**Hand-over note after the customer visit**

The customer's pilots film coastlines, power lines and forest from several kilometres away, flying by the live picture. They want a long-range FPV quadcopter in the ten-inch class (254 mm propellers). Plan on 5,000 a year.

**What it must do**
- Carry a six-cell pack, 22.2 V nominal, strapped on by the pilot. The usual pack weighs about 1 kg, the largest 2 kg.
- Stay up 20 minutes on the usual pack.
- Give 40 N from any rotor for a few seconds, to pull out of a dive with the largest pack.
- Weigh no more than 1.1 kg without the pack.
- Fit a vehicle tray of 650 by 600 mm with the propellers on, whatever way they stand.
- Work in air up to 40 °C. It flies in dry weather only.

**What it must fit**
- The pack has an XT60 plug.
- The pilots' camera is analogue, 19 mm wide, with an M2 hole in each side. They set it by hand between level and 35° up.
- Their ground sets use 5.8 GHz for video and 868 MHz for control. The control receiver takes two aerials. The video aerial has an SMA nut.
- Control boards must mount on the common 30.5 mm square with M3 screws, so that pilots can fit their own spares.

**Repair**

They break arms. A pilot must be able to change one at the roadside with hex keys, a knife, tape and ties. No soldering, and the boards stay where they are.

**Who makes it**

A small specialist aircraft shop that cuts sheet and moulds small plastic parts. It has no carbon-fibre sheet at present. Its sheet cutting leaves inside corners of at least 1.4 mm radius.

# The design

**What the brief comes to in newtons**

I plan on 1,050 g without the pack, so 3.05 kg with the largest.
- Hover: 3.05 × 9.81 / 4 = 7.5 N a rotor.
- Four rotors at 40 N: 160 / 3.05 = 52 m/s², so the 2 kg pack presses on its seat with 105 N. I take 110 N.
- The usual pack makes the aircraft lighter and quicker: 160 / 2.05 = 78 m/s². The 14.5 g transmitter then presses on its screwed spacers with 1.1 N and the 11 g video aerial on its holder with 0.9 N; the camera's hold is still to be tested.

**1. Rotors wider apart across than along**

Motors stand at x ±163 and y ±138 mm. The discs clear each other by 276 − 254 = 22 mm fore and aft, and by 72 mm across. A square of 276 mm would be more compact, but the blades turn level with the top plate. At the nose, the discs would reach to 15 mm from the centre line, and the plate is 22.5 mm wide each side. The wider layout clears it by 17 mm, and leaves more of the camera's view free.

**2. Four loose arms between two plates**

A frame cut in one piece saves screws, but one broken arm scraps it and means moving every board. Here a 3 mm bottom plate and a 3 mm middle plate clamp four equal arms, each with two M3 screws. Turned over, a right arm is a left one.

The arms lie at 35.5°, not on the diagonal. Aimed at the centre, the same inner screws would land at x = 25 mm, outside the 45 mm body. At 35.5° they land at (15.6, 32.9), clear of the boards, and also hold the posts above. The roots butt on both centre lines with 0.05 mm between them, so they stop each other from swinging.

**3. Arm section and sheet**

An arm is free for 150 mm from motor to plates. At 40 N the moment is 6 N m. A section of 18 × 7.5 mm has a modulus of 169 mm³, so it sees 36 MPa.

The sheet is carbon-epoxy, which the shop must buy in. Phenolic laminate, at about 7.5 GPa, would let the motor rise 9.5 mm at full thrust, and the middle plate's waist would be overloaded from about 34 N. Aluminium of the carbon's weight would be 0.57 times as thick: 70 GPa × 0.57³ = 13 GPa in effect, and 5.5 mm of rise.

Carbon-epoxy at 60 GPa rises 40 × 150³ / (3 × 60,000 × 633) = 1.2 mm at the motor. A 5 mm arm would rise 4 mm. With 0.14 kg at its end the arm rings near 80 Hz; in phenolic laminate it would ring near 28 Hz, which is poor for control. But on the usual pack each rotor hovers at 5 N, so it turns at 14,000 × √(5 / 40) = about 5,000 rpm, or 83 Hz: an unbalanced propeller can make the arm ring.

**4. Direct drive**

| | Needed | Available |
|---|---|---|
| Burst, 40 N at 14,000 rpm | 0.66 N m | 0.72 N m at 68 A |
| Hover with 2 kg pack | 0.66 × 7.5 / 40 = 0.12 N m | 0.30 N m lasting at 28 A |

The motor is a bought 3115 outrunner of 900 rpm per volt. At 14,000 rpm it generates 15.6 V, which leaves 6.6 V of the nominal pack to drive current. A gear would add mass and wear for nothing.

Thrust passes from the propeller to its M5 nut, the shaft, the retaining screw and washer, the lower bearing, the base and four M3 screws. The propeller has three blades, in PA6-GF30. Its 8 mm hub and the 7.1 mm nut leave 2.2 mm of stud showing, so the nut's nylon insert is fully engaged.

**5. Boards low, pack high**

Eight aluminium posts hold the top plate 35 mm above the deck. The speed controller sits lowest, where the motor leads arrive over the plate's ears. The flight controller is above it. Both float on silicone grommets, which keep rotor vibration from the gyro.

The top plate is 2 mm thick. Between the inner posts, 110 N spread over the 154 mm pad gives at most 386 N mm. Beside a 26 mm slot, 19 mm of plate remains: 30 MPa. A 2 mm EPDM pad grips the pack, and stands 0.35 mm above the screw heads.

Two post locks of 3 mm sheet are glued under the top plate. Each has two holes, 5.6 mm wide, round the flats of two inner posts. Without them a post could turn with its arm screw, and the pilot would need a 5.5 mm spanner. At 1 N m on the screw, the post's corners, 3.2 mm apart, press on the hole with 1,000 / 3.2 = 310 N. The 2.7 mm of carbon beside the hole then sees about 110 MPa.

**6. Camera and aerials in soft mouldings**

Two TPU cheeks push over the nose posts and squeeze the camera by 0.1 mm a side. Friction holds the tilt, which runs from 47° down to 40° up. When level, the lens stays 4 mm behind the plates' front edge. Metal brackets would need separate fixings and damping.

A TPU holder on the tail posts carries the video aerial's socket, leaning 28° back, and a saddle for the battery leads. The socket's flange has two screws, which take the torque of the aerial's nut.

The control aerials lie square across the rear arms, 71° apart, so their blind directions differ. Each strip is 183 mm long; half a wave at 868 MHz is 173 mm, so the match has to be measured.

**7. Leads**

- Three leads a motor run along the arm's top under 90 mm of cloth tape.
- Carbon conducts, and its cut edges chafe. Thin polyimide tape, which isn't in the model yet, covers them at the middle plate's ears, the capacitor's slot and the top plate's fork.
- The battery leads are tied to the saddle, so a pull on the plug doesn't reach the solder.
- A 1,000 µF capacitor lies in a slot in the deck. Its soft leads let the board float.
- The camera's lead bows out at the side, as slack for the tilt.
- The receiver's plug has five ways, so it can't enter the four-way video port, which has battery voltage.

**Making, at 5,000 a year**

- Plates, 10,000 post locks and 20,000 arms: routed from carbon-epoxy sheet, which the shop must buy in, inside corners 1.4 mm or more; phenolic laminate is for fit samples only. Threads in the deck are eight pressed-in nuts.
- Posts, 40,000: drawn 7075 hexagon bar, turned and tapped at both ends, anodised.
- Propellers, cheeks, tail holder: injection moulded, with draft along the pull.
- Pad: die cut from self-adhesive EPDM strip.
- Speed controller, flight controller, dipoles: FR4 boards.
- Bought: motors, camera, transmitter, receiver, video aerial and pigtail, XT60, capacitor, grommets, ties, fasteners.

**Assembly**

1. Stand the bottom plate on its inner screws and lay the arms over them.
2. Tape the middle plate's edges where leads and capacitor will lie. Press the nuts into it, put the stack screws through, and lower it on. Fit posts and outer screws, with a flat of each inner post toward the nose.
3. Screw on the motors.
4. Fit the speed controller and capacitor; solder motor and battery leads. Add the flight controller.
5. Fit transmitter, receiver, tail holder, video aerial and lead tie.
6. Push on camera and cheeks. Plug in, tape the arms, tie on the dipoles.
7. Glue the post locks under the top plate and tape its fork. Fit it over the inner posts, tighten their arm screws, and add the pad. Test, then fit the propellers.

To change an arm, cut its tape (and a rear arm's ties), unscrew its motor and take out the eight arm screws, while the post locks keep the inner posts from turning. The bottom plate comes off and the arm drops out. Arm and motor screws have a nylon patch, so they go back without thread lock. The posts stay on the top plate, and the boards on their pressed-in nuts.

**Check against the brief**

- Tray 650 × 600 mm: met, 580 × 530 over the full discs.
- Mass 1.1 kg: to be tested. The parts add up to 1.01 kg and I put the leads at 40 g, so 1.05 kg. The small components on the boards come on top; weigh the first one.
- 2 kg pack: met for pad (0.02 MPa), top plate (30 MPa, where carbon-epoxy bears about 400) and hover torque (0.12 of 0.30 N m).
- 40 N a rotor: to be tested. The motor has 0.72 N m for the 0.66 N m that I estimate, only 9% more, so measure thrust and torque on the bench. The weakest place is the middle plate's waist, which I estimate would be overloaded from about 34 N in phenolic laminate. Taking 130 MPa for that laminate in bending and 400 MPa for carbon-epoxy, the waist bears 34 × 400 / 130, about 100 N; load the first carbon frame to 40 N before it flies. Fit samples in phenolic laminate should not fly. The controller also holds the pack to 180 A, about 36 N on all four rotors at once.
- 20 minutes: to be tested. Hover takes about 250 W; 1 kg at 150 Wh/kg, 80% used, gives 29 minutes.
- Air at 40 °C: to be tested. I estimate the bare speed controller at 57 K over a 10 m/s airstream with 28 A in every motor. Long bench runs need a fan. The transmitter's 12 W isn't worked out; measure its heat on the ground too, where it has no airstream.
- Camera 0 to 35°: range met, with stops at −47° and 40°. To be tested: whether friction holds the setting, and whether a wide lens sees the top plate's ears at 35°.
- Range of several kilometres: to be tested. The control aerials' match must be measured on the carbon frame, which conducts.
- Plug, camera, boards and aerial nut: met, with an XT60, 18.8 mm between the cheeks and M2 screws for the 19 mm camera, M3 screws on a 30.5 mm square, and an SMA socket.
- Radio bands: met, with a 5.8 GHz transmitter and an 868 MHz receiver on two aerials.
- Arm change: met with hex keys, a knife, tape and ties. Nothing is soldered, the boards stay, the post locks hold the inner posts, and the nylon patches replace thread lock. A patch wears after several changes, so each spare arm comes with twelve new screws.

Other weak spots: 28 A in every motor would draw up to 62 A through a plug rated at 60 A lasting, so the flight controller is also set to hold the pack's lasting current to 60 A. There is no fuse or switch; the customer has yet to say whether pulling the XT60 is enough. The propeller's blade root is highly stressed at 40 N and needs a spin test. The arms ring close to the rotors' hover speed, so their thickness must be worked out again before release to part the two. The propellers must also be balanced, and the arms' shaking measured on the first frame, tied down, from idle to full thrust before it flies. The aircraft lands on its arm screws' heads, which wears the sockets that an arm change needs: the bottom plate must get feet higher than the 1.65 mm heads.

design.py (build123d, millimetres) builds the pieces and their assembly, and ends with product, the parts list, where each made piece names the folder of its shop programs. Its other words: bodies: what moves as one, the first standing still; joins: how the copies of a body hold; joints: a tree, each at 0 in the pose drawn; holds_by: the pair that keeps a setting, or hand, or load; cables: drawn only; order: each copy with the way it comes from, and how far; show: about six seconds of the product at work; in_place: wound, tied or threaded where it sits; carries: the load of its use; yearly: how many are made in a year; spec: the ratings, loads, sizes and flows of such a product; drives: what moves each axis; tools: tool points with their payload; balances: it walks, flies, swims or balances. Part 1 of 2:

FILE: design.py
"""Ten-inch long-range FPV quadcopter. The nose points to -y; left and right are as seen from the front."""
import functools
import math

from build123d import *


# Layout
MOTOR_X, MOTOR_Y = 163, 138
ARM_ANGLE = 35.5
ROTORS = {  # side in x, side in y, sense (1 is anticlockwise from above), angle of the inner blade
    "front left": (-1, -1, -1, 3),
    "front right": (1, -1, 1, 175),
    "rear right": (1, 1, -1, 176),
    "rear left": (-1, 1, 1, 5),
}
QUARTERS = [rotor[:2] for rotor in ROTORS.values()]
SIDES = (-1, 1)

BOTTOM_T, ARM_T, MIDDLE_T, TOP_T = 3, 7.5, 3, 2
STANDOFF_H = 35
STANDOFF_AF, STANDOFF_FACE_D, STANDOFF_THREAD = 5.5, 5.3, 9  # a hexagon, which a spanner or a post lock holds
M3_HEAD_H, M3_CLEAR, M2_CLEAR = 1.65, 3.2, 2.2
LEAD_IN = 0.3  # where a screw or shaft enters a hole
WASHER_D, WASHER_T = 7, 0.5  # ISO 7089 M3
M2_WASHER_D, M2_WASHER_T = 5, 0.3  # ISO 7089 M2
Z_BOTTOM = M3_HEAD_H  # it stands on the heads of its arm screws
Z_ARM = Z_BOTTOM + BOTTOM_T
Z_MIDDLE = Z_ARM + ARM_T
Z_DECK = Z_MIDDLE + MIDDLE_T
Z_TOP = Z_DECK + STANDOFF_H
Z_PAD = Z_TOP + TOP_T

# Arm; lengths run inward from the motor's axis, but outward for the point and the tip hole
ARM_W = 18
ARM_NECK, ARM_NECK_R = 17, 20
ARM_HEAD, ARM_HEAD_W, ARM_HEAD_R = 2, 30.5, 10
ARM_POINT, ARM_POINT_R = 31.5, 5
ARM_TIP_HOLE, ARM_TIP_HOLE_D = 15.5, 4
ARM_SHAFT_HOLE = 9
ARM_FLARE, ARM_OUTER_SCREW, ARM_INNER_SCREW = 149, 157, 181
ROOT_GAP, ROOT_HOLE, ROOT_Y, ROOT_L = 0.05, 3.1, 20, 13  # the four roots butt on both centre lines and clock each other
ROOT_VENT, ROOT_NECK, ROOT_TOE = 9, (10.5, 11.5), (16, 6)  # they close to a ring round the vent, inside the stack screws

# Plates
BODY_W = 45
NOSE_X, NOSE_Y, NOSE_EAR = 18.25, -103.25, 4.25
NOSE_NOTCH_Y = -94
TAIL_X, TAIL_Y = 15.5, 102.5
FORK_W, FORK_Y, FORK_SHOULDER, FORK_POINT = 18, 91.5, 100, 121
EAR_TIP, EAR_CORNER, WAIST_Y = (46.5, 43.5), (37.5, 56), 21.5
CUTTER_R = 1.4  # least inside corner that the router leaves
DECK_TAIL_Y, DECK_TAIL_W = 114, 24
DECK_VENTS, DECK_VENT_D = (-72, 0), 17  # clear of the nose's root, where it bends most
CLAMP_NOTCH, CLAMP_NOTCH_Y = 10, 44
CLAMP_TIP, CLAMP_EAR_X, CLAMP_EAR_Y, CLAMP_WAIST_Y = (44.5, 46), (39.5, 19.5), 53, 24  # its ears stay under the arms
CLAMP_VENT_D, KEY_HOLE_D = 17, 7
PRESS_HOLE, PRESS_KNURL, PRESS_TEETH, PRESS_L = 4.2, 4.68, 18, 1.5  # broaching nut KF2-M3
PRESS_FLANGE, PRESS_FLANGE_T = 5.56, 1.5

PAD_T, PAD_L, PAD_Y = 2, 154, 2
PAD_CORNER = (11, 10)
PAD_HOLE_D, PAD_HOLE_SPAN = 19, 118
PAD_SLOTS, PAD_SLOT_W, PAD_SLOT_PITCH = (21, 26, 26, 21), 3.6, 18
PAD_SCREW_D = 6.5

# Post locks, under the top plate; y runs outward from the line between two inner posts
LOCK_T, LOCK_X, LOCK_Y = 3, 21, 5.5
LOCK_NOTCH = (10.8, -1)  # keeps the pad's rear slot open
LOCK_HOLE = (6.6, 5.6)  # its long sides hold two flats of the hexagon, and its corners suit the router

# Motor, size 3115; heights from its base
MOTOR_PCD, MOTOR_LEG_W, MOTOR_LEG_T = 19, 6, 4.5
MOTOR_SEAT, MOTOR_SEAT_D, MOTOR_TOTAL = 33.2, 14, 50.5  # the seat is serrated to drive the hub; it is drawn flat
BELL_D, BELL_WALL, BELL_Z, BELL_H = 37, 1, 8.2, 17.8
SPOKE_PAIRS, SPOKE_W, SPOKE_SPAN, SPOKE_T = 10, 1.1, 3.6, 2
SPOKE_INNER_Z, SPOKE_OUTER_Z, RIM_TOP = 32, 30.2, 26.6
STATOR_D, STATOR_H, STATOR_Z, STATOR_BORE, SLOTS = 31, 15, 9, 14.5, 12
YOKE_D, TOOTH_W, SHOE_T, SLOT_GAP = 17.5, 2.4, 1, 1.6
COIL_RISE, COIL_W = 3.2, (4.4, 6.8)
POLES, MAGNET_ARC, AIR_GAP = 14, 21, 0.2
BEARING_BORE, BEARING_D, BEARING_W, BEARING_SPLIT = 6, 12, 4, 8  # MR126ZZ, as two rings without balls and shields
BEARING_Z = (2.5, STATOR_Z + STATOR_H - BEARING_W)
RETAINER_T = 0.7
STUD_D, STUD_BORE = 5, 2
SLEEVE_FROM, SLEEVE_L, SLEEVE_T = 18, 10, 0.4
LEAD_BEND = 12  # up to the winding

# Propeller, 10 x 5 with three blades
PROP_D, BLADES = 254, 3
HUB_D, HUB_H, HUB_DRAFT = 18, 8, 1
HUB_BORE = 5.03  # reamed for the M5 stud
HUB_GROOVE, HUB_GROOVE_DEPTH, HUB_GROOVE_R = (12.2, 15), 2.5, 0.5
BLADE = [  # radius; leading edge y, z; trailing edge y, z; thickness
    (4, 5.5, 5.3, -4.5, 1.7, 3.6),
    (12, 7.2, 7.3, -5.8, 1.1, 3.6),
    (22, 8.6, 9.1, -7.8, 0.6, 3.4),
    (32, 9.5, 9.7, -9.3, 0.7, 3.1),
    (43, 10.2, 9.5, -9.6, 1.2, 2.8),
    (58, 10.8, 8.6, -8.3, 1.8, 2.4),
    (76, 10.8, 7.3, -6.5, 2.4, 2),
    (94, 9.6, 6.2, -4.9, 2.8, 1.7),
    (108, 7.7, 5.3, -3.7, 3, 1.4),
    (118, 5.7, 4.6, -2.9, 3.2, 1.2),
    (124, 3.7, 4.1, -2.5, 3.3, 1.1),
    (PROP_D / 2, 1, 3.7, -2.1, 3.3, 1),
]
BLADE_CAMBER, BLADE_EDGE, BLADE_ROOT_R = 0.04, 0.7, 0.6
LOCK_NUT_AF, LOCK_NUT_H, LOCK_NUT_FLANGE = 8, 7.1, 11.8  # DIN 6926 M5: right-handed on all four rotors, and locked by its nylon insert
Z_PROP = Z_MIDDLE + MOTOR_SEAT

# Camera and its cheeks
CAMERA_W, CAMERA_L = 19, 12  # the "micro" camera size; its M2 side holes have brass inserts, drawn as one with the case
CAMERA_Y, Z_CAMERA = -86, Z_DECK + STANDOFF_H / 2
CASE_SCREW_PITCH, CASE_SCREW_D = 14.6, 2.2  # the case's own four screws, drawn as one with it
LENS_D, LENS_L, LENS_REACH, LOCK_RING_L, LOCK_RING_FLUTES = 14.5, 5.5, 17.5, 1.5, 30
LENS_THREAD, LENS_THREAD_L, LENS_SEAT = 12, 6, 9  # M12 x 0.5
CAMERA_TILT = (-47, 40)  # until the camera meets the plates; 0 to 35 is used in flight
CHEEK_T, CHEEK_KNEE_Y, CHEEK_BACK_Y = 3, -96, -79
SOFT_TUBE_D, SOFT_DRAFT = 9.2, 0.5
SOFT_BORE = 5.7  # stretches over a standoff's corners, however they stand
CHEEK_SQUEEZE, CHEEK_SINK = 0.1, 0.3  # the cheek is drawn against the camera, and the screw's head into the cheek

# Tail holder, video aerial and battery plug
AERIAL_LEAN, AERIAL_FOOT = 28, (0, 113, 35)
AERIAL_L, AERIAL_STEM_D, AERIAL_CAP_D, AERIAL_CAP_H = 165, 3.2, 13, 14
SMA_D, SMA_AF, SMA_STUD, SMA_THREAD_L, SMA_BODY_D, SMA_TAIL = 6.35, 8, 9.5, 4.5, 4, 9  # SMA, 1/4-36
FLANGE_L, FLANGE_W, FLANGE_T, FLANGE_PITCH = 16, 5.7, 2, 12.2  # SMA two-hole flange, tapped M2
HOLDER_T, SHELF_RIM, SHELF_HOLE, SHELF_OPENING = 3, 7.5, 4.4, 11
SHELF_SLOT = 2  # lets the pigtail's lead into the hole from behind, since neither of its ends goes through; the flange bridges it
WINDOW_W, WINDOW_L, SHUT_OFF = 13, 10, 4  # the window under the shelf, at its foot; its edges lean, so that the mould's halves shut on a slant
SADDLE_W, SADDLE_L, SADDLE_H, SADDLE_R, RIB_T, RIB_PITCH = 28, 18, 26, 2, 2.4, 24  # carries the battery leads
LEAD_TIE_Y, SADDLE_SLOT = 89, (1.8, 4.2)
PLUG_LEAN, PLUG_FOOT = 33, (0, 108, 55)
XT60_W, XT60_T, XT60_L, XT60_PITCH, XT60_SHEATH = 15.6, 8.2, 12, 7.2, 11  # XT60
XT60_KEY, XT60_LINE_Z = (5, 1), 3

# Leads, wraps and dipoles
MOTOR_LEAD_D, BATTERY_LEAD_D, CAP_LEAD_D, SIGNAL_D, COAX_D, PIGTAIL_D = 2.4, 4.5, 1.8, 0.8, 1.13, 1.8
Z_TIED_LEAD = Z_DECK + SADDLE_H + BATTERY_LEAD_D / 2
WRAP_FROM, WRAP_L, WRAP_T = 45, 90, 0.3
Z_WRAP = Z_MIDDLE + MOTOR_LEAD_D + WRAP_T
DIPOLE_L, DIPOLE_W, DIPOLE_T, DIPOLE_AT = 183, 9, 1, 92
FEED_W, FEED_L, FEED_R, FEED_PAD_Y = 6, 4, 2.5, 6.3  # the tab for the coaxial lead, inboard of the ties
FEED_SLEEVE_D, FEED_SLEEVE_L = 3.1, 15
TIE, WIDE_TIE, TIE_SKEW = (2.5, 0.9, (4.5, 4.6, 3.4)), (3.6, 1.2, (6, 6.4, 4.4)), 35  # width, thickness and head

# Board stack, 30.5 mm square
STACK_PITCH, BOARD_T, BOARD_HOLE = 30.5, 1.6, 4
GROMMET_D, GROMMET_LIP, GROMMET_BORE, GROMMET_SQUEEZE = 6, 4, 3.1, 0.5
GROMMET_H = 2 * GROMMET_LIP + BOARD_T
ESC_W, ESC_L, ESC_R, ESC_T = 45, 56, 2, 2
Z_GROOVE = Z_DECK + PRESS_FLANGE_T + GROMMET_LIP  # of the lower grommets, which take boards of 1.6 to 2
Z_ESC = Z_GROOVE - (ESC_T - BOARD_T) / 2
Z_FC = Z_GROOVE + GROMMET_H
PHASE_X, PHASE_Y, PHASE_HOLE = 20.6, (22.6, 8.7, 2.9), 1.6
BATTERY_PAD_X, BATTERY_PAD_Y, BATTERY_HOLE = 4.9, 23.8, 4
FC_W, FC_R = 41, 4
SH_PITCH, SH_H, SH_FRONT, SH_BACK, SH_DEPTH, SH_PLUG_OUT = 1, 2.95, 2.575, 1.675, 3, 2  # JST SH
SH_GRIP = 0.04
SOCKETS = {  # ways, x, y, height of its board's face, turn (0 opens to the nose)
    "controller": (8, 0, -24.6, Z_ESC + ESC_T, 0),
    "harness": (8, 0, -17.1, Z_FC + BOARD_T, 0),
    "camera": (3, -17.1, -2, Z_FC + BOARD_T, -90),
    "video": (4, -4.6, 17.1, Z_FC + BOARD_T, 180),
    "radio": (5, 4.6, 17.1, Z_FC + BOARD_T, 180),  # one way is empty: it makes the receiver's plug too wide for the video port, which has battery voltage
}

# Drives, and the pack that feeds them
PACK_VOLTS, FULL_VOLTS = 22.2, 25.2
RATED_TORQUE, PEAK_TORQUE, TORQUE_PER_AMP = 0.3, 0.72, 0.0106  # N m: 28 A in the propeller's wash, 68 A for seconds
TOP_RPM, THRUST = 14000, 40  # newtons; the propeller then takes 0.66 N m

# Rear bay
CAP_D, CAP_L, CAP_Y, CAP_PITCH, CAP_LEG_D, CAP_LEG_L = 12.5, 20, 38, 5, 0.6, 3
CAP_SLOT_W, TIE_SLOT = 7, (5.5, 2.8)
Z_CAP = Z_DECK + math.sqrt(CAP_D**2 - CAP_SLOT_W**2) / 2  # the can lies on the slot's edges
CAP_TIE_X, CAP_TIE_Y = (CAP_D + TIE_SLOT[1]) / 2, CAP_Y + CAP_L / 2
VTX_Y, VTX_W, VTX_L, VTX_T, VTX_PITCH = 76.5, 28, 33, 1.2, 20  # 20 mm square, M2
VTX_SPACER_D, VTX_SPACER_H = 4, 3
SINK_L, SINK_BASE, SINK_H, SINK_FINS, SINK_FIN_T = 24, 5.5, 9, 9, 1.2
Z_VTX = Z_DECK + VTX_SPACER_H
VTX_SOCKET_X, MMCX_Y, MMCX_SOCKET = -10, -14.1, 4
MMCX_D, MMCX_ELBOW, MMCX_L = 3.6, 2.8, 8
RX_AT, RX_W, RX_L, RX_T, RX_TAPE_T = (16, 48), 12, 20, 1, 1
RX_AERIAL, RX_AERIAL_H = (3, 7.5), 2.4  # U.FL

UP = (Align.CENTER, Align.CENTER, Align.MIN)
DOWN = (Align.CENTER, Align.CENTER, Align.MAX)
ARM_PLANE = Plane((MOTOR_X, MOTOR_Y, 0), x_dir=Vector(1, 0).rotate(Axis.Z, ARM_ANGLE), z_dir=(0, 0, 1))


def on_arm(inward, across=0):
    """x and y of a point of the rear right arm."""
    point = ARM_PLANE.from_local_coords((-inward, across))
    return point.X, point.Y


def four(x, y):
    return [(side * x, end * y) for side, end in QUARTERS]


STACK_HOLES = four(STACK_PITCH / 2, STACK_PITCH / 2)
OUTER_HOLES = four(*on_arm(ARM_OUTER_SCREW))
INNER_HOLES = four(*on_arm(ARM_INNER_SCREW))
NOSE_HOLES = [(side * NOSE_X, NOSE_Y) for side in SIDES]
TAIL_HOLES = [(side * TAIL_X, TAIL_Y) for side in SIDES]
STANDOFFS = INNER_HOLES + NOSE_HOLES + TAIL_HOLES
VTX_HOLES = four(VTX_PITCH / 2, VTX_PITCH / 2)
MOTOR_HOLES = four(MOTOR_PCD / 2 / math.sqrt(2), MOTOR_PCD / 2 / math.sqrt(2))
NOSE_EDGE = [(NOSE_X - NOSE_EAR, NOSE_NOTCH_Y, CUTTER_R), (NOSE_X - NOSE_EAR, NOSE_Y - NOSE_EAR, 4.2), (BODY_W / 2, NOSE_Y - NOSE_EAR, 4.2)]
EAR_EDGE = [(BODY_W / 2, WAIST_Y, 8), (*EAR_TIP, 3), (*EAR_CORNER, 3), (BODY_W / 2, EAR_CORNER[1], 3)]


def outline(corners):
    """A polygon through corners (x, y, radius)."""
    with BuildSketch() as sketch:
        Polygon(*[corner[:2] for corner in corners], align=None)
        for x, y, radius in corners:
            if radius:
                fillet(sketch.vertices().sort_by_distance((x, y, 0))[0], radius)
    return sketch.sketch


def both_sides(corners):
    return corners + [(-x, y, radius) for x, y, radius in reversed(corners)]


def both_ends(corners):
    return [(x, -y, radius) for x, y, radius in reversed(corners)] + corners


def turned(profile):
    """The half section (radius, z) of a round piece."""
    with BuildSketch(Plane.XZ) as sketch:
        Polygon(*profile, align=None)
    return sketch.sketch


PAD_HOLES = [(0, PAD_Y + end * PAD_HOLE_SPAN / 2) for end in SIDES]
PAD_SLOT_ROWS = [(PAD_Y + (row - 1.5) * PAD_SLOT_PITCH, length) for row, length in enumerate(PAD_SLOTS)]
PAD_EDGE = both_sides([(x, PAD_Y + y, radius) for x, y, radius in both_ends([(BODY_W / 2, PAD_L / 2 - PAD_CORNER[1], 1), (BODY_W / 2 - PAD_CORNER[0], PAD_L / 2, 1)])])


def pad_openings():
    """The holes and slots that go through both pad and top plate."""
    with BuildSketch() as sketch:
        with Locations(*PAD_HOLES):
            Circle(PAD_HOLE_D / 2)
        for y, length in PAD_SLOT_ROWS:
            with Locations((0, y)):
                SlotOverall(length, PAD_SLOT_W)
    return sketch.sketch


def rims(part, *diameters):
    """The edges of the holes of those diameters."""
    return part.edges().filter_by(GeomType.CIRCLE).filter_by(lambda edge: round(2 * edge.radius, 2) in diameters)


# Frame

def make_arm():
    """The rear right arm, about its motor's axis; turned over, it is a left one."""
    butt = ROOT_GAP / 2
    root = [
        (BODY_W / 2, EAR_CORNER[1], 4), (butt, ROOT_Y + ROOT_L, 1), (butt, ROOT_VENT, 1), (ROOT_VENT, ROOT_VENT, 7), (ROOT_VENT, butt, 1),
        (ROOT_TOE[0], butt, 1), (*ROOT_TOE, 3), (*ROOT_NECK, 4), (ROOT_NECK[0], ROOT_Y, 4), (BODY_W / 2 - WAIST_Y + ROOT_Y, ROOT_Y, 3),
    ]
    heel = (EAR_CORNER[1] - on_arm(0, ARM_W / 2)[1]) / math.sin(math.radians(ARM_ANGLE))  # where its edge meets the ear's
    with BuildPart() as arm:
        extrude(outline([
            (ARM_POINT, 0, ARM_POINT_R), (-ARM_HEAD, ARM_HEAD_W / 2, ARM_HEAD_R), (-ARM_NECK, ARM_W / 2, ARM_NECK_R), (heel, ARM_W / 2, 15),
            *[(*tuple(ARM_PLANE.to_local_coords(Vector(x, y)))[:2], radius) for x, y, radius in root],
            (-ARM_FLARE, -ARM_W / 2, 20), (-ARM_NECK, -ARM_W / 2, ARM_NECK_R), (-ARM_HEAD, -ARM_HEAD_W / 2, ARM_HEAD_R),
        ]), ARM_T)
        with Locations(*MOTOR_HOLES):
            Hole(M3_CLEAR / 2)
        with Locations((-ARM_OUTER_SCREW, 0), (-ARM_INNER_SCREW, 0)):
            Hole(ROOT_HOLE / 2)
        chamfer(rims(arm, M3_CLEAR, ROOT_HOLE), LEAD_IN)
        Hole(ARM_SHAFT_HOLE / 2)
        with Locations((ARM_TIP_HOLE, 0)):
            Hole(ARM_TIP_HOLE_D / 2)
    return arm.part


def make_bottom_plate():
    """Clamps the arm roots from below."""
    ear = [(BODY_W / 2, CLAMP_WAIST_Y, 8), (*CLAMP_TIP, 3), *[(x, CLAMP_EAR_Y, 3) for x in CLAMP_EAR_X], (CLAMP_NOTCH, CLAMP_NOTCH_Y, 6)]
    with BuildPart() as plate:
        extrude(outline(both_sides(both_ends(ear))), BOTTOM_T)
        with Locations(*OUTER_HOLES, *INNER_HOLES):
            Hole(M3_CLEAR / 2)
        chamfer(rims(plate, M3_CLEAR).group_by(Axis.Z)[0], LEAD_IN)
        with Locations(*STACK_HOLES):  # a key reaches the stack screws
            Hole(KEY_HOLE_D / 2)
        Hole(CLAMP_VENT_D / 2)
    return plate.part


def make_middle_plate():
    with BuildPart() as plate:
        extrude(outline(both_sides([*NOSE_EDGE, *both_ends(EAR_EDGE), (BODY_W / 2, TAIL_Y + 3, 4), (DECK_TAIL_W / 2, DECK_TAIL_Y, 4)])), MIDDLE_T)
        with Locations(*STANDOFFS):
            Hole(M3_CLEAR / 2)
        with Locations(*[(x, VTX_Y + y) for x, y in VTX_HOLES]):
            Hole(M2_CLEAR / 2)
        chamfer(rims(plate, M3_CLEAR, M2_CLEAR).group_by(Axis.Z)[0], LEAD_IN)
        with Locations(*OUTER_HOLES, *STACK_HOLES):  # square-edged, as a broaching nut needs
            Hole(PRESS_HOLE / 2)
        with Locations(*[(0, y) for y in (*DECK_VENTS, VTX_Y)]):
            Hole(DECK_VENT_D / 2)
        with BuildSketch():  # the capacitor's cradle and the slots of its tie
            with Locations((0, CAP_TIE_Y)):
                RectangleRounded(CAP_SLOT_W, CAP_L + 2, CUTTER_R)
            with Locations(*[(side * CAP_TIE_X, CAP_TIE_Y) for side in SIDES]):
                SlotOverall(*TIE_SLOT, rotation=90)
        extrude(amount=MIDDLE_T, mode=Mode.SUBTRACT)
    return plate.part


def make_top_plate():
    fork = [(BODY_W / 2, FORK_SHOULDER, 3), (FORK_W / 2, FORK_POINT, 1.8), (FORK_W / 2, FORK_Y, CUTTER_R)]
    with BuildPart() as plate:
        extrude(outline(both_sides(NOSE_EDGE + fork)), TOP_T)
        extrude(pad_openings(), TOP_T, mode=Mode.SUBTRACT)
        with Locations(*STANDOFFS):
            Hole(M3_CLEAR / 2)
        chamfer(rims(plate, M3_CLEAR).group_by(Axis.Z)[-1], LEAD_IN)
    return plate.part


def make_battery_pad():
    with BuildPart() as pad:
        extrude(outline(PAD_EDGE), PAD_T)
        extrude(pad_openings(), PAD_T, mode=Mode.SUBTRACT)
        with Locations(*INNER_HOLES):
            Hole(PAD_SCREW_D / 2)
    return pad.part


def make_post_lock():
    """Keeps two inner posts from turning with their arm screws."""
    post = on_arm(ARM_INNER_SCREW)[0]
    with BuildPart() as lock:
        extrude(outline(both_sides([(*LOCK_NOTCH, CUTTER_R), (LOCK_NOTCH[0], -LOCK_Y, 1), (LOCK_X, -LOCK_Y, 1), (LOCK_X, LOCK_Y, 1)])), LOCK_T)
        with BuildSketch():
            with Locations((-post, 0), (post, 0)):
                RectangleRounded(*LOCK_HOLE, CUTTER_R)
        extrude(amount=LOCK_T, mode=Mode.SUBTRACT)
    return lock.part


def make_standoff():
    face = STANDOFF_FACE_D / 2
    with BuildPart() as standoff:
        with BuildSketch():
            RegularPolygon(STANDOFF_AF / 2, 6, major_radius=False)
        extrude(amount=STANDOFF_H)
        revolve(turned([(0, 0), (face, 0), (face + 1, 1), (face + 1, STANDOFF_H - 1), (face, STANDOFF_H), (0, STANDOFF_H)]), Axis.Z, mode=Mode.INTERSECT)
        with Locations(Plane.XY.offset(STANDOFF_H), Plane.YX):
            Hole(1.5, STANDOFF_THREAD)
            Hole(1.25, STANDOFF_THREAD + 2)
    return standoff.part


def make_camera_cheek():
    """The right cheek, about its standoff and parted at half height; turned over, it is the left one."""
    inner, back, knee = CAMERA_W / 2 - CHEEK_SQUEEZE - NOSE_X, CHEEK_BACK_Y - NOSE_Y, CHEEK_KNEE_Y - NOSE_Y
    with BuildPart() as cheek:
        with BuildSketch():
            Circle(SOFT_TUBE_D / 2)
            add(outline([(-3, -2.5, 0), (0.5, 3, 0), (inner + CHEEK_T, knee + 2, 3), (inner + CHEEK_T, back, 1), (inner, back, 1), (inner, knee, 3)]))
        extrude(amount=STANDOFF_H / 2, taper=SOFT_DRAFT)
        Cone(SOFT_BORE / 2, SOFT_BORE / 2 + STANDOFF_H / 2 * math.tan(math.radians(SOFT_DRAFT)), STANDOFF_H / 2, align=UP, mode=Mode.SUBTRACT)
        mirror(about=Plane.XY)
        with Locations(Plane((inner, CAMERA_Y - NOSE_Y, 0), z_dir=(1, 0, 0))):
            Cylinder(M2_CLEAR / 2, 4 * CHEEK_T, mode=Mode.SUBTRACT)
    return cheek.part


AERIAL_PLACE = Pos(AERIAL_FOOT) * Rot(-AERIAL_LEAN, 0, 0)
HOLDER_PLACE = Pos(0, TAIL_Y, Z_DECK)
HOLDER_SEAT = Plane(HOLDER_PLACE.inverse() * AERIAL_PLACE)
SHELF_BACK = HOLDER_SEAT.origin.Y + SHELF_RIM
FLANGE_HOLES = [(side * FLANGE_PITCH / 2, 0) for side in SIDES]
SADDLE_SLOTS = [(side * (BATTERY_LEAD_D + SADDLE_SLOT[0] / 2), LEAD_TIE_Y - TAIL_Y) for side in SIDES]


def holder_plan():
    return outline(both_sides([(SADDLE_W / 2, -SADDLE_L, SADDLE_R), (SADDLE_W / 2, 0, 0), (TAIL_X + 1, 3.5, 0), (SHELF_RIM, SHELF_BACK, 4)]))


def holder_window():
    """The opening between the two walls, under the shelf's rear edge."""
    with BuildPart() as window:
        with BuildSketch():
            with Locations((0, SHELF_BACK - 2)):
                Rectangle(WINDOW_W, WINDOW_L)
        extrude(amount=SADDLE_H, taper=SHUT_OFF)
        split(bisect_by=HOLDER_SEAT.offset(-HOLDER_T), keep=Keep.BOTTOM)
    return window.part


def make_tail_holder():
    """Two sleeves that fill the gap between the plates, a sloping shelf for the aerial's socket, and a ribbed saddle for the battery leads"""
    flare = STANDOFF_H * math.tan(math.radians(SOFT_DRAFT))
    with BuildPart() as hollow:
        walls = [(TAIL_X, -SADDLE_L - 1, 0), (TAIL_X, 0.5, 0), (SHELF_OPENING / 2, SHELF_BACK - 1.5, 1), (SHELF_OPENING / 2, SHELF_BACK + 1, 0)]
        extrude(outline(both_sides(walls)), SADDLE_H - HOLDER_T, taper=SOFT_DRAFT)
        split(bisect_by=HOLDER_SEAT.offset(-HOLDER_T), keep=Keep.BOTTOM)
    window = holder_window()
    with BuildPart() as holder:
        extrude(holder_plan(), SADDLE_H, taper=SOFT_DRAFT)
        split(bisect_by=HOLDER_SEAT, keep=Keep.BOTTOM)
        add(hollow.part, mode=Mode.SUBTRACT)
        add(window, mode=Mode.SUBTRACT)
        with BuildSketch(Plane.XY.offset(SADDLE_H)):
            with Locations(*[(side * RIB_PITCH / 2, -SADDLE_L / 2) for side in SIDES]):
                SlotOverall(SADDLE_L - 3, RIB_T, rotation=90)
        extrude(amount=STANDOFF_H - SADDLE_H, taper=SOFT_DRAFT)
        with Locations((-TAIL_X, 0), (TAIL_X, 0)):
            Cone(SOFT_TUBE_D / 2 + flare, SOFT_TUBE_D / 2, STANDOFF_H, align=UP)
            Cone(SOFT_BORE / 2 + flare, SOFT_BORE / 2, STANDOFF_H, align=UP, mode=Mode.SUBTRACT)
        with Locations(*SADDLE_SLOTS):
            Box(*SADDLE_SLOT, SADDLE_H, align=UP, mode=Mode.SUBTRACT)
        with Locations(HOLDER_SEAT):
            Cylinder(SHELF_HOLE / 2, HOLDER_T, align=DOWN, mode=Mode.SUBTRACT)
            with Locations(*FLANGE_HOLES):
                Cylinder(M2_CLEAR / 2, HOLDER_T, align=DOWN, mode=Mode.SUBTRACT)
        with BuildSketch():
            with Locations((0, HOLDER_SEAT.origin.Y)):
                Rectangle(SHELF_SLOT, SHELF_RIM, align=(Align.CENTER, Align.MIN))
        extrude(amount=SADDLE_H, taper=-SOFT_DRAFT, mode=Mode.SUBTRACT)
    return holder.part


# Propellers

def camber_point(row, share, lift=0):
    """A point on a blade section's mean line, at that share of the chord from the leading edge."""
    radius, y0, z0, y1, z1, _ = row
    return Vector(radius, y0 + (y1 - y0) * share, z0 + (z1 - z0) * share + 4 * BLADE_CAMBER * (y0 - y1) * share * (1 - share) + lift)


def blade_section(row):
    half = lambda share: math.sqrt(share) * (1.3 * (row[5] - 0.6 * BLADE_EDGE) * (1 - share) + BLADE_EDGE / 2)
    steps = [step / 6 for step in range(-6, 7)]
    points = [camber_point(row, step**2, math.copysign(half(step**2), step)) for step in steps]
    tip = camber_point(row, 1 + BLADE_EDGE / 3 / (row[1] - row[3]))
    rounded_edge = Edge.make_spline([points[-1], tip, points[0]], parameters=[0, 1, 2])
    return Face(Wire([Edge.make_spline(points, parameters=steps), rounded_edge]))


@functools.cache
def blade():
    with BuildPart() as one:
        loft([blade_section(row) for row in BLADE])
    return one.part


def hub_hollows():
    """Half sections of the bore and of the two grooves that core out the hub."""
    inner, outer = HUB_GROOVE[0] / 2, HUB_GROOVE[1] / 2
    groove = lambda face, floor: Plane.XZ * outline([(inner, face, 0), (inner + 0.1, floor, HUB_GROOVE_R), (outer - 0.1, floor, HUB_GROOVE_R), (outer, face, 0)])
    wall, mouth = HUB_BORE / 2, HUB_BORE / 2 + LEAD_IN
    bore = turned([(0, 0), (mouth, 0), (wall, LEAD_IN), (wall, HUB_H - LEAD_IN), (mouth, HUB_H), (0, HUB_H)])
    return bore, groove(HUB_H, HUB_H - HUB_GROOVE_DEPTH), groove(0, HUB_GROOVE_DEPTH)


@functools.cache
def make_anticlockwise_propeller():
    hollows = hub_hollows()
    with BuildPart() as propeller:
        Cone(HUB_D / 2, HUB_D / 2 - HUB_H * math.tan(math.radians(HUB_DRAFT)), HUB_H, align=UP)
        with PolarLocations(0, BLADES):
            add(blade())
        fillet(propeller.edges(Select.NEW), BLADE_ROOT_R)
        for hollow in hollows:
            revolve(hollow, Axis.Z, mode=Mode.SUBTRACT)
    return propeller.part


def make_clockwise_propeller():
    with BuildPart() as propeller:
        add(mirror(make_anticlockwise_propeller(), Plane.XZ, mode=Mode.PRIVATE))
    return propeller.part


# Boards

def make_speed_controller():
    with BuildPart() as board:
        with BuildSketch():
            RectangleRounded(ESC_W, ESC_L, ESC_R)
        extrude(amount=ESC_T)
        with Locations(*STACK_HOLES):
            Hole(BOARD_HOLE / 2)
        with Locations(*[pad for y in PHASE_Y for pad in four(PHASE_X, y)]):
            Hole(PHASE_HOLE / 2)
        with Locations(*[(side * BATTERY_PAD_X, BATTERY_PAD_Y) for side in SIDES]):
            Hole(BATTERY_HOLE / 2)
    return board.part


def make_flight_controller():
    with BuildPart() as board:
        with BuildSketch():
            RectangleRounded(FC_W, FC_W, FC_R)
        extrude(amount=BOARD_T)
        with Locations(*STACK_HOLES):
            Hole(BOARD_HOLE / 2)
    return board.part


def make_dipole():
    end, edge, tab = DIPOLE_L / 2, DIPOLE_W / 2, FEED_W / 2
    with BuildPart() as board:
        extrude(outline(both_sides([(end, -edge, 0), (end, edge, 0), (tab, edge, FEED_R), (tab, edge + FEED_L, 1)])), DIPOLE_T)
    return board.part


# The bought motor

def make_motor_base():
    top = STATOR_Z + STATOR_H
    with BuildPart() as base:
        with BuildSketch():
            Circle(STATOR_BORE / 2 + 1)
            for turn in (45, 135):
                SlotCenterToCenter(MOTOR_PCD, MOTOR_LEG_W, rotation=turn)
        extrude(amount=MOTOR_LEG_T)
        Cylinder(STATOR_BORE / 2 + 0.6, STATOR_Z, align=UP)  # the stator's shoulder
        Cylinder(STATOR_BORE / 2, top, align=UP)
        with Locations(*MOTOR_HOLES):
            Cylinder(1.5, MOTOR_LEG_T, align=UP, mode=Mode.SUBTRACT)
        Hole(BEARING_D / 2 - 0.8)
        Cylinder(BEARING_D / 2, BEARING_Z[0] + BEARING_W, align=UP, mode=Mode.SUBTRACT)
        with Locations((0, 0, top)):
            Hole(BEARING_D / 2, BEARING_W)
    return base.part


def make_motor_stator():
    with BuildPart() as stator:
        with BuildSketch(Plane.XY.offset(STATOR_Z)):
            Circle(STATOR_D / 2)
            Circle(STATOR_D / 2 - SHOE_T, mode=Mode.SUBTRACT)
            with PolarLocations(STATOR_D / 2, SLOTS, 180 / SLOTS):
                Rectangle(4 * SHOE_T, SLOT_GAP, mode=Mode.SUBTRACT)
            with PolarLocations(STATOR_D / 4, SLOTS):
                Rectangle(STATOR_D / 2 - SHOE_T, TOOTH_W)
            Circle(YOKE_D / 2)
            Circle(STATOR_BORE / 2, mode=Mode.SUBTRACT)
        extrude(amount=STATOR_H)
    return stator.part


def make_motor_winding():
    """Twelve coils and the ring of their end connections."""
    inner, outer, middle = YOKE_D / 2 + 0.2, STATOR_D / 2 - SHOE_T - 0.5, STATOR_Z + STATOR_H / 2
    with BuildPart() as coil:
        for radius, width, rise in ((inner, COIL_W[0], COIL_RISE - 1), (outer, COIL_W[1], COIL_RISE)):
            with BuildSketch(Plane((radius, 0, middle), x_dir=(0, 1, 0), z_dir=(1, 0, 0))):
                RectangleRounded(width, STATOR_H + 2 * rise, 0.4 * width)
        loft()
        with Locations((0, 0, middle)):
            Box(STATOR_D, TOOTH_W, STATOR_H, mode=Mode.SUBTRACT)
    with BuildPart() as winding:
        with BuildSketch(Plane.XY.offset(STATOR_Z - 2.6)):
            Circle(inner + 1.5)
            Circle(inner + 0.3, mode=Mode.SUBTRACT)
        extrude(amount=1.2)
        with PolarLocations(0, SLOTS):
            add(coil.part)
    return winding.part


def make_ring(outside, bore, height):
    """Bearing rings, washers, spacers and the bell's steel ring."""
    with BuildPart() as ring:
        Cylinder(outside / 2, height, align=UP)
        Hole(bore / 2)
    return ring.part


def make_motor_magnet():
    with BuildPart() as magnet:
        inner, outer = STATOR_D / 2 + AIR_GAP, BELL_D / 2 - BELL_WALL
        revolve(turned([(inner, 0), (outer, 0), (outer, STATOR_H), (inner, STATOR_H)]), Axis.Z, MAGNET_ARC)
    return magnet.part


def make_motor_cap():
    edge, seat, hub = BELL_D / 2, MOTOR_SEAT_D / 2, MOTOR_SEAT_D / 2 + 1.5
    stack, ring, post = STATOR_Z + STATOR_H, BELL_Z + BELL_H, BELL_D / 2 - SPOKE_T
    with BuildPart() as cap:
        revolve(turned([
            (0, stack), (BEARING_SPLIT / 2 - 0.2, stack), (BEARING_SPLIT / 2 + 1, SPOKE_INNER_Z - 3), (hub, SPOKE_INNER_Z - SPOKE_T - 0.5),
            (post, SPOKE_OUTER_Z - SPOKE_T), (post, stack), (edge - BELL_WALL, stack), (edge - BELL_WALL, ring), (edge, ring),
            (edge, SPOKE_OUTER_Z - 1), (edge - 1, SPOKE_OUTER_Z), (seat, SPOKE_INNER_Z), (seat, MOTOR_SEAT), (0, MOTOR_SEAT),
        ]), Axis.Z)
        with BuildSketch(Plane.XY.offset(RIM_TOP)):  # air windows between the paired spokes
            Circle(edge + 1)
            Circle(hub, mode=Mode.SUBTRACT)
            with PolarLocations(edge, SPOKE_PAIRS):
                with Locations((0, -SPOKE_SPAN / 2), (0, SPOKE_SPAN / 2)):
                    Rectangle(2 * (edge - seat), SPOKE_W, mode=Mode.SUBTRACT)
        extrude(amount=MOTOR_SEAT - RIM_TOP, mode=Mode.SUBTRACT)
        Hole(BEARING_BORE / 2)
    return cap.part


def make_motor_shaft():
    with BuildPart() as shaft:
        revolve(turned([
            (1.5, BEARING_Z[0]), (BEARING_BORE / 2, BEARING_Z[0]), (BEARING_BORE / 2, MOTOR_SEAT - 0.2), (STUD_D / 2, MOTOR_SEAT - 0.2),
            (STUD_D / 2, MOTOR_TOTAL - 0.5), (STUD_D / 2 - 0.5, MOTOR_TOTAL), (STUD_BORE / 2, MOTOR_TOTAL),
            (STUD_BORE / 2, BEARING_Z[0] + 7), (1.5, BEARING_Z[0] + 7),
        ]), Axis.Z)
    return shaft.part


def make_motor_sleeve():
    """Shrink sleeve round the three leads, on a tongue from the base."""
    with BuildPart() as sleeve:
        with BuildSketch(Plane.YZ.offset(-SLEEVE_FROM)):
            with Locations((0, MOTOR_LEAD_D / 2 + SLEEVE_T)):
                SlotOverall(3 * MOTOR_LEAD_D + 2 * SLEEVE_T, MOTOR_LEAD_D + 2 * SLEEVE_T)
                SlotOverall(3 * MOTOR_LEAD_D, MOTOR_LEAD_D, mode=Mode.SUBTRACT)
        extrude(amount=-SLEEVE_L)
        with BuildSketch():
            with Locations((-SLEEVE_FROM / 2, 0)):
                Rectangle(SLEEVE_FROM, 2 * MOTOR_LEAD_D)
            Circle(STATOR_BORE / 2 + 1, mode=Mode.SUBTRACT)
        extrude(amount=SLEEVE_T)
    return sleeve.part


# Bought fasteners

def make_button_screw(length):
    """ISO 7380 M3."""
    with BuildPart() as screw:
        with BuildSketch(Plane.XZ):
            with BuildLine():
                Polyline((1.2, M3_HEAD_H), (0, M3_HEAD_H), (0, -length), (1.15, -length), (1.5, 0.35 - length), (1.5, 0), (2.85, 0), (2.85, 0.25))
                RadiusArc((2.85, 0.25), (1.2, M3_HEAD_H), -3)
            make_face()
        revolve(axis=Axis.Z)
        with BuildSketch(Plane.XY.offset(M3_HEAD_H)):
            RegularPolygon(1, 6, major_radius=False)
        extrude(amount=-1.1, mode=Mode.SUBTRACT)
    return screw.part


def make_cap_screw(length):
    """ISO 4762 M2."""
    with BuildPart() as screw:
        revolve(turned([(0, -length), (0.75, -length), (1, 0.25 - length), (1, 0), (1.9, 0), (1.9, 1.8), (1.75, 2), (0, 2)]), Axis.Z)
        with BuildSketch(Plane.XY.offset(2)):
            RegularPolygon(0.75, 6, major_radius=False)
        extrude(amount=-1.1, mode=Mode.SUBTRACT)
    return screw.part


def make_nut(thread, flats, hexagon, height, flange=0):
    """A hexagon nut, with a collar for its nylon insert where it is higher than the hexagon."""
    with BuildPart() as nut:
        with BuildSketch():
            RegularPolygon(flats / 2, 6, major_radius=False)
        extrude(amount=hexagon)
        Cone(flats / 2 + 1.7 * hexagon, flats / 2 - 0.1, hexagon, align=UP, mode=Mode.INTERSECT)
        if height > hexagon:
            Cylinder(flats / 2 - 0.2, height, align=UP)
            fillet(nut.edges().group_by(Axis.Z)[-1], flats / 10)
        if flange:
            revolve(turned([(0, 0), (flange / 2, 0), (flange / 2, 1), (flats / 2 - 0.1, 2), (0, 2)]), Axis.Z)
        Hole(thread / 2)
    return nut.part


def make_press_nut():
    """The knurl cuts its own grooves in the hole; the screw draws the flange down on the plate."""
    with BuildPart() as nut:
        with BuildSketch():
            Polygon(*[Vector((PRESS_KNURL if corner % 2 else PRESS_HOLE) / 2, 0).rotate(Axis.Z, 180 * corner / PRESS_TEETH) for corner in range(2 * PRESS_TEETH)], align=None)
        extrude(amount=-PRESS_L)
        Cone(PRESS_HOLE / 2 - 0.2, PRESS_HOLE / 2 - 0.2 + PRESS_L, PRESS_L, align=DOWN, mode=Mode.INTERSECT)
        Cylinder(PRESS_FLANGE / 2, PRESS_FLANGE_T, align=UP)
        chamfer(nut.edges().group_by(Axis.Z)[-1], 0.2)
        Hole(1.5)
    return nut.part


def make_grommet():
    with BuildPart() as grommet:
        with Locations((0, 0, -GROMMET_LIP)):
            Cylinder(GROMMET_D / 2, GROMMET_H, align=UP)
        chamfer(grommet.edges().filter_by(GeomType.CIRCLE), 0.5)
        Cylinder(GROMMET_D, BOARD_T, align=UP, mode=Mode.SUBTRACT)
        Cylinder(BOARD_HOLE / 2, BOARD_T, align=UP)
        Hole(GROMMET_BORE / 2)
    return grommet.part


def make_lead_wrap():
    """Cloth tape round the arm and its three leads; z = 0 is the arm's top. Its turns are drawn as one sleeve"""
    crest = 1.5 * MOTOR_LEAD_D
    inside = [(ARM_W / 2, -ARM_T, 0), (ARM_W / 2, 0, 0), (crest, MOTOR_LEAD_D, 2)]
    outside = [(ARM_W / 2 + WRAP_T, -ARM_T - WRAP_T, 0.4), (ARM_W / 2 + WRAP_T, 0.7 * WRAP_T, 0.4), (crest + 0.1, MOTOR_LEAD_D + WRAP_T, 2.3)]
    with BuildPart() as wrap:
        with BuildSketch(Plane.YZ):
            add(outline(both_sides(outside)))
            add(outline(both_sides(inside)), mode=Mode.SUBTRACT)
        extrude(amount=-WRAP_L)
    return wrap.part


def make_tie(size, loop, head):
    """A cable tie drawn tight on the loop (x, z, radius), with its head at (x, z)."""
    width, thickness, (head_l, head_w, head_h) = size
    with BuildPart() as tie:
        with BuildSketch(Plane.XZ):
            add(offset(outline(loop), thickness, mode=Mode.PRIVATE))
            add(outline(loop), mode=Mode.SUBTRACT)
        extrude(amount=width / 2, both=True)
        with BuildSketch(Plane.XZ):
            with Locations((head[0] + head_h / 2 + 0.1, head[1])):
                RectangleRounded(head_h, head_l, 0.6)
        extrude(amount=head_w / 2, both=True)
    return tie.part


def make_dipole_tie(over):
    """The two ties cross on the dipole and under the arm, one over the other."""
    skew, (width, thickness, _) = math.radians(TIE_SKEW), TIE
    span = (ARM_W / 2 + WRAP_T) / math.cos(skew) + width / 2 * math.tan(skew)
    edge = DIPOLE_W / 2 / math.sin(skew) + width / 2 / math.tan(skew)
    low, high = -ARM_T - WRAP_T, Z_WRAP + DIPOLE_T - Z_MIDDLE
    loop = [(span, low, 0), (span, 0.5, 0), (edge, high, 0)]
    if over:
        loop = [(3, low - thickness, 0), *loop, (3, high + thickness, 0)]
    return make_tie(TIE, both_sides(loop), (span, 0.5 if over else -ARM_T / 3))


def make_capacitor_tie():
    """Through the plate and over the can."""
    can, axis = CAP_D / 2, Z_CAP - Z_DECK
    return make_tie(TIE, both_sides([(can, -MIDDLE_T, 0), (can, axis + can, can - 0.05)]), (can, axis - 2))


def make_battery_lead_tie():
    """Through the saddle and over both leads, whose pull it keeps off their solder joints; z = 0 is the saddle's top."""
    loop = [(BATTERY_LEAD_D, -HOLDER_T, 0), (BATTERY_LEAD_D, BATTERY_LEAD_D, BATTERY_LEAD_D / 2)]
    return make_tie(WIDE_TIE, both_sides(loop), (BATTERY_LEAD_D, WIDE_TIE[2][0] / 2))


def make_feed_sleeve():
    """Stiffens a dipole's lead where it leaves the tab; along z from the tab's end."""
    bore, thick, thin = COAX_D / 2, FEED_SLEEVE_D / 2, COAX_D / 2 + 0.5
    with BuildPart() as sleeve:
        revolve(turned([(bore, 0), (thick, 0), (thick, FEED_SLEEVE_L - 6), (thin, FEED_SLEEVE_L - 4), (thin, FEED_SLEEVE_L), (bore, FEED_SLEEVE_L)]), Axis.Z)
    return sleeve.part


# Bought electrical units

def make_socket(ways):
    """JST SH side-entry socket, on its board's face; it opens toward -y."""
    with BuildPart() as socket:
        with Locations((0, (SH_BACK - SH_FRONT) / 2, 0)):
            Box((ways + 2) * SH_PITCH, SH_FRONT + SH_BACK, SH_H, align=UP)
        with Locations((0, SH_DEPTH / 2 - SH_FRONT, SH_H / 2)):
            Box((ways + 0.6) * SH_PITCH, SH_DEPTH, SH_H - 1, mode=Mode.SUBTRACT)
        with Locations((0, SH_BACK + 0.4, 0)):
            with GridLocations(SH_PITCH, 0, ways, 1):
                Box(0.25, 0.8, 0.3, align=UP)
    return socket.part


def make_plug(ways):
    """Its plug, as mated; the keys that let it in one way only are left off"""
    with BuildPart() as plug:
        with Locations((0, SH_DEPTH / 2 - SH_FRONT, SH_H / 2)):
            Box((ways + 0.6) * SH_PITCH + SH_GRIP, SH_DEPTH, SH_H - 1)
        with Locations((0, -SH_FRONT - SH_PLUG_OUT / 2, SH_H / 2)):
            Box((ways + 1.6) * SH_PITCH, SH_PLUG_OUT, SH_H - 0.4)
    return plug.part


def make_camera():
    """About its pivot; it looks along -y."""
    with BuildPart() as camera:
        Box(CAMERA_W, CAMERA_L, CAMERA_W)
        chamfer(camera.edges().filter_by(Axis.Y), 1.2)
        with Locations(Plane.XZ.offset(CAMERA_L / 2)):
            Cylinder(LENS_THREAD / 2 + 1.5, LENS_SEAT - CAMERA_L / 2, align=UP)
            with GridLocations(CASE_SCREW_PITCH, CASE_SCREW_PITCH, 2, 2):
                Cone(CASE_SCREW_D / 2, CASE_SCREW_D / 2 - 0.2, 0.6, align=UP)
        with Locations(Plane.XZ.offset(CAMERA_L / 2 + 0.6)):
            with GridLocations(CASE_SCREW_PITCH, CASE_SCREW_PITCH, 2, 2):
                for turn in (45, 135):
                    Box(CASE_SCREW_D - 0.9, 0.3, 0.5, rotation=(0, 0, turn), align=DOWN, mode=Mode.SUBTRACT)
        with Locations(Plane.XZ.offset(LENS_SEAT)):
            Hole(LENS_THREAD / 2, LENS_THREAD_L + 1)
        with Locations(Plane.YZ.offset(CAMERA_W / 2), Plane.ZY.offset(CAMERA_W / 2)):
            Hole(1, 4)
    return camera.part


def make_lens():
    """M12 lens with its lock ring, along z from the camera's pivot."""
    start, ring, head = LENS_SEAT - LENS_THREAD_L, LENS_SEAT, LENS_REACH - LENS_L
    with BuildPart() as lens:
        revolve(turned([
            (0, start), (LENS_THREAD / 2, start), (LENS_THREAD / 2, ring), (LENS_D / 2, ring), (LENS_D / 2, ring + LOCK_RING_L), (LENS_THREAD / 2, ring + LOCK_RING_L),
            (LENS_THREAD / 2, head), (LENS_D / 2, head), (LENS_D / 2, LENS_REACH - 0.4), (LENS_D / 2 - 0.4, LENS_REACH),
            (LENS_D / 2 - 1.7, LENS_REACH), (LENS_D / 2 - 1.7, LENS_REACH - 2), (0, LENS_REACH - 2),
        ]), Axis.Z)
        with BuildSketch(Plane.XY.offset(ring)):
            with PolarLocations(LENS_D / 2, LOCK_RING_FLUTES):
                Circle(0.4)
        extrude(amount=LOCK_RING_L, mode=Mode.SUBTRACT)
    return lens.part


def make_lens_glass():
    radius = LENS_D / 2 - 1.7
    with BuildPart() as glass:
        with BuildSketch(Plane.XZ):
            with BuildLine():
                Polyline((0, LENS_REACH), (0, LENS_REACH - 2), (radius, LENS_REACH - 2), (radius, LENS_REACH - 1.4))
                TangentArc((0, LENS_REACH), (radius, LENS_REACH - 1.4), tangent=(1, 0))
            make_face()
        revolve(axis=Axis.Z)
    return glass.part


def make_capacitor():
    """Along y from its sealed end, with its legs toward the nose, cut short for their leads."""
    with BuildPart() as capacitor:
        with Locations(Plane.ZX):
            Cylinder(CAP_D / 2, CAP_L, align=UP)
        fillet(capacitor.edges().filter_by(GeomType.CIRCLE), 0.6)
        with Locations(Pos(0, 2.5, 0) * Rot(90, 0, 0)):
            Torus(CAP_D / 2 + 0.4, 0.8, mode=Mode.SUBTRACT)
        with Locations(*[Pos(side * CAP_PITCH / 2, 0, 0) * Rot(90, 0, 0) for side in SIDES]):
            Cylinder(CAP_LEG_D / 2, CAP_LEG_L, align=UP)
    return capacitor.part


MMCX_MOUTH = Plane((VTX_W / 2, MMCX_Y, VTX_T + MMCX_SOCKET / 2), x_dir=(0, 1, 0), z_dir=(1, 0, 0))  # it opens to the body's right side

def make_transmitter_board():
    with BuildPart() as board:
        with BuildSketch():
            RectangleRounded(VTX_W, VTX_L, 1)
        extrude(amount=VTX_T)
        Box(VTX_PITCH - 6, VTX_PITCH + 2, 2, align=DOWN)  # screening can
        with Locations(MMCX_MOUTH):
            Box(MMCX_SOCKET, MMCX_SOCKET, MMCX_SOCKET, align=DOWN)
            Hole(1.2, 3)
        with Locations(*VTX_HOLES):
            Hole(M2_CLEAR / 2)
    return board.part


def make_transmitter_sink():
    pitch = (VTX_W - SINK_FIN_T) / (SINK_FINS - 1)
    with BuildPart() as sink:
        Box(VTX_W, SINK_L, SINK_BASE, align=UP)
        with GridLocations(pitch, 0, SINK_FINS, 1):
            Box(SINK_FIN_T, SINK_L, SINK_H, align=UP)
        Box(VTX_PITCH - 5, VTX_PITCH, SINK_BASE - 2, align=UP, mode=Mode.SUBTRACT)  # room for the amplifier
        with Locations(*VTX_HOLES):
            Cylinder(1, SINK_BASE - 0.7, align=UP, mode=Mode.SUBTRACT)
    return sink.part


def make_pigtail_plug():
    """Right-angle MMCX plug, along z from its socket's mouth. The lead leaves along x, so that a pull on it doesn't draw the plug."""
    with BuildPart() as plug:
        Cylinder(1.2, 3, align=DOWN)
        Cylinder(MMCX_D / 2 - 0.1, MMCX_ELBOW, align=UP)
        with Locations(Plane((0, 0, MMCX_ELBOW), x_dir=(0, 1, 0), z_dir=(1, 0, 0))):
            Box(MMCX_D, MMCX_D, MMCX_D)
            Cylinder(1.3, MMCX_L, align=UP)
    return plug.part


def make_pigtail_socket():
    """SMA socket with a two-hole flange, whose screws take the torque of the aerial's nut; z = 0 is the shelf's top."""
    with BuildPart() as socket:
        with BuildSketch():
            SlotOverall(FLANGE_L, FLANGE_W)
            Circle(SMA_AF / 2)
        extrude(amount=FLANGE_T)
        with Locations(*FLANGE_HOLES):
            Hole(1)
        Cylinder(SMA_D / 2, SMA_STUD, align=UP)
        Cylinder(SMA_BODY_D / 2, HOLDER_T + 1, align=DOWN)
        Cylinder(1.3, SMA_TAIL, align=DOWN)
    return socket.part


def make_video_aerial():
    """SMA coupling nut, stiff coaxial stem and cap; z = 0 is the shelf's top."""
    stem, cap, neck = AERIAL_STEM_D / 2, AERIAL_CAP_D / 2, AERIAL_L - AERIAL_CAP_H
    with BuildPart() as aerial:
        revolve(turned([
            (0, SMA_STUD), (2.6, SMA_STUD), (2.6, SMA_STUD + 9), (stem, SMA_STUD + 12), (stem, neck - 2), (3, neck - 2), (3, neck),
            (cap, neck), (cap - 0.3, AERIAL_L), (0, AERIAL_L),
        ]), Axis.Z)
        fillet(aerial.edges().filter_by(GeomType.CIRCLE).filter_by(lambda edge: edge.radius > cap - 1), 1.2)
        with BuildSketch(Plane.XY.offset(SMA_STUD - SMA_THREAD_L)):
            RegularPolygon(SMA_AF / 2, 6, major_radius=False)
        extrude(amount=7)
        Cylinder(SMA_D / 2, SMA_STUD, align=UP, mode=Mode.SUBTRACT)
    return aerial.part


def xt60_section(less=0):
    """The keyed section of an XT60: square on the plus side, bevelled on the minus side."""
    x, y, bevel = XT60_W / 2 - less, XT60_T / 2 - less, 2.6 - 0.6 * less
    return outline([(x, -y, 0.5), (x, y, 0.5), (bevel - x, y, 0.5), (-x, y - bevel, 0.5), (-x, bevel - y, 0.5), (bevel - x, -y, 0.5)])


def xt60_key(z):
    """The shallow vee by which the plug enters its sheath."""
    return turned([(-XT60_KEY[0] / 2, z), (0, z - XT60_KEY[1]), (XT60_KEY[0] / 2, z)])


def make_battery_plug():
    with BuildPart() as plug:
        extrude(xt60_section(), XT60_L)
        extrude(Pos(0, 0, XT60_L - 8) * xt60_section(0.8), 8, mode=Mode.SUBTRACT)
        extrude(xt60_key(0), XT60_T / 2, both=True)
        with Locations(*[(1, side * XT60_T / 2, XT60_LINE_Z) for side in SIDES]):
            Box(XT60_W - 4, 0.5, 0.5, mode=Mode.SUBTRACT)
        with GridLocations(XT60_PITCH, 0, 2, 1):
            Hole(1.75)
    return plug.part


def make_battery_pin():
    with BuildPart() as pin:
        with Locations((0, 0, -4)):
            Cylinder(1.75, XT60_L + 3, align=UP)
        fillet(pin.edges().group_by(Axis.Z)[-1], 0.8)
    return pin.part


def make_battery_sheath():
    with BuildPart() as sheath:
        loft([xt60_section(0.6), Pos(0, 0, XT60_SHEATH) * xt60_section()])
        extrude(xt60_key(XT60_SHEATH), XT60_T / 2, both=True, mode=Mode.SUBTRACT)
        with Locations(*[(0, side * (XT60_T / 2 - 0.3), z) for side in SIDES for z in (3, 5.5, 8)]):  # finger grooves
            Cylinder(0.8, 9, rotation=(0, 90, 0), mode=Mode.SUBTRACT)
        with GridLocations(XT60_PITCH, 0, 2, 1):
            Hole(BATTERY_LEAD_D / 2 + 0.1)
    return sheath.part


def make_receiver():
    """Board, screening can and two U.FL sockets with their plugs, without its shrink sleeve"""
    with BuildPart() as receiver:
        Box(RX_W, RX_L, RX_T, align=UP)
        with Locations((0, -1, RX_T)):
            Box(RX_W - 2, RX_L - 9, 1.8, align=UP)
        with Locations(*[(side * RX_AERIAL[0], RX_AERIAL[1], RX_T) for side in SIDES]):
            Box(3, 3, 0.4, align=UP)
            Cylinder(1.2, RX_AERIAL_H, align=UP)
    return receiver.part


def make_receiver_tape():
    with BuildPart() as tape:
        Box(RX_W, RX_L, RX_TAPE_T, align=UP)
    return tape.part


# Places

def arm_place(side, end):
    right = Rot(0, 0, 0 if end > 0 else 180) * Pos(0, 0, Z_ARM) * ARM_PLANE.location
    return right if side == end else Pos(0, 0, Z_ARM + Z_MIDDLE) * Rot(0, 180, 0) * Pos(0, 0, Z_ARM) * Rot(0, 0, 0 if end > 0 else 180) * ARM_PLANE.location


def motor_place(side, end):
    """On the arm's top at the motor's axis, with x pointing out along the arm."""
    return Pos(side * MOTOR_X, end * MOTOR_Y, Z_MIDDLE) * Rot(0, 0, end * (ARM_ANGLE if side > 0 else 180 - ARM_ANGLE))


FLIP = Rot(180, 0, 0)
MOTORS = [motor_place(side, end) for side, end in QUARTERS]
BELLS = [Pos(side * MOTOR_X, end * MOTOR_Y, Z_MIDDLE) * Rot(0, 0, angle) for side, end, _, angle in ROTORS.values()]
SENSES = [rotor[2] for rotor in ROTORS.values()]
DIPOLES = [motor_place(side, 1) * Pos(-DIPOLE_AT, 0, 0) for side in SIDES]
FEEDS = [place * Pos(-DIPOLE_W / 2 - FEED_L, 0, Z_WRAP - Z_MIDDLE + FEED_SLEEVE_D / 2) * Rot(0, -90, 0) for place in DIPOLES]
CAMERA_PLACE = Pos(0, CAMERA_Y, Z_CAMERA)
PLUG_PLACE = Pos(PLUG_FOOT) * Rot(-PLUG_LEAN, 0, 0)
VTX_PLACE = Pos(0, VTX_Y, Z_VTX)
MMCX_PLACE = VTX_PLACE * MMCX_MOUTH.location
RX_PLACE = Pos(*RX_AT, Z_DECK + RX_TAPE_T)
PORTS = {name: Pos(x, y, z) * Rot(0, 0, turn) for name, (_, x, y, z, turn) in SOCKETS.items()}
PORTS["transmitter"] = VTX_PLACE * Pos(VTX_SOCKET_X, SH_FRONT - VTX_L / 2 - 0.5, VTX_T)
PORTS["camera back"] = CAMERA_PLACE * Pos(0, CAMERA_L / 2 + SH_BACK + 0.8, 2) * Rot(0, 0, 180)

if __name__ == "__main__":
    arm, standoff, cheek, dipole = make_arm(), make_standoff(), make_camera_cheek(), make_dipole()
    post_lock = make_post_lock()
    anticlockwise, clockwise = make_anticlockwise_propeller(), make_clockwise_propeller()
    base, stator, winding, sleeve = make_motor_base(), make_motor_stator(), make_motor_winding(), make_motor_sleeve()
    cap, shaft, magnet = make_motor_cap(), make_motor_shaft(), make_motor_magnet()
    flux_ring = make_ring(BELL_D, BELL_D - 2 * BELL_WALL, BELL_H)
    outer_ring, inner_ring = make_ring(BEARING_D, BEARING_SPLIT + 0.1, BEARING_W), make_ring(BEARING_SPLIT, BEARING_BORE, BEARING_W)
    retainer, spacer = make_ring(BEARING_SPLIT - 0.4, M3_CLEAR, RETAINER_T), make_ring(VTX_SPACER_D, M2_CLEAR, VTX_SPACER_H)
    m3 = {length: make_button_screw(length) for length in (6, 8, 10, 12, 16, 20, 30)}
    m2 = {length: make_cap_screw(length) for length in (6, 10)}
    lock_nut, stack_nut = make_nut(STUD_D, LOCK_NUT_AF, 5, LOCK_NUT_H, LOCK_NUT_FLANGE), make_nut(3, 5.5, 2.4, 4)
    press_nut, grommet, wrap, pin = make_press_nut(), make_grommet(), make_lead_wrap(), make_battery_pin()
    washer, m2_washer = make_ring(WASHER_D, M3_CLEAR, WASHER_T), make_ring(M2_WASHER_D, M2_CLEAR, M2_WASHER_T)
    under_tie, over_tie, feed_sleeve = make_dipole_tie(False), make_dipole_tie(True), make_feed_sleeve()
    socket, plug = {ways: make_socket(ways) for ways in (3, 4, 5, 8)}, {ways: make_plug(ways) for ways in (3, 4, 5, 8)}
    assembly = Compound(children=[
        Pos(0, 0, Z_MIDDLE) * make_middle_plate(),  # Middle plate-1
        Pos(0, 0, Z_BOTTOM) * make_bottom_plate(),  # Bottom plate-1
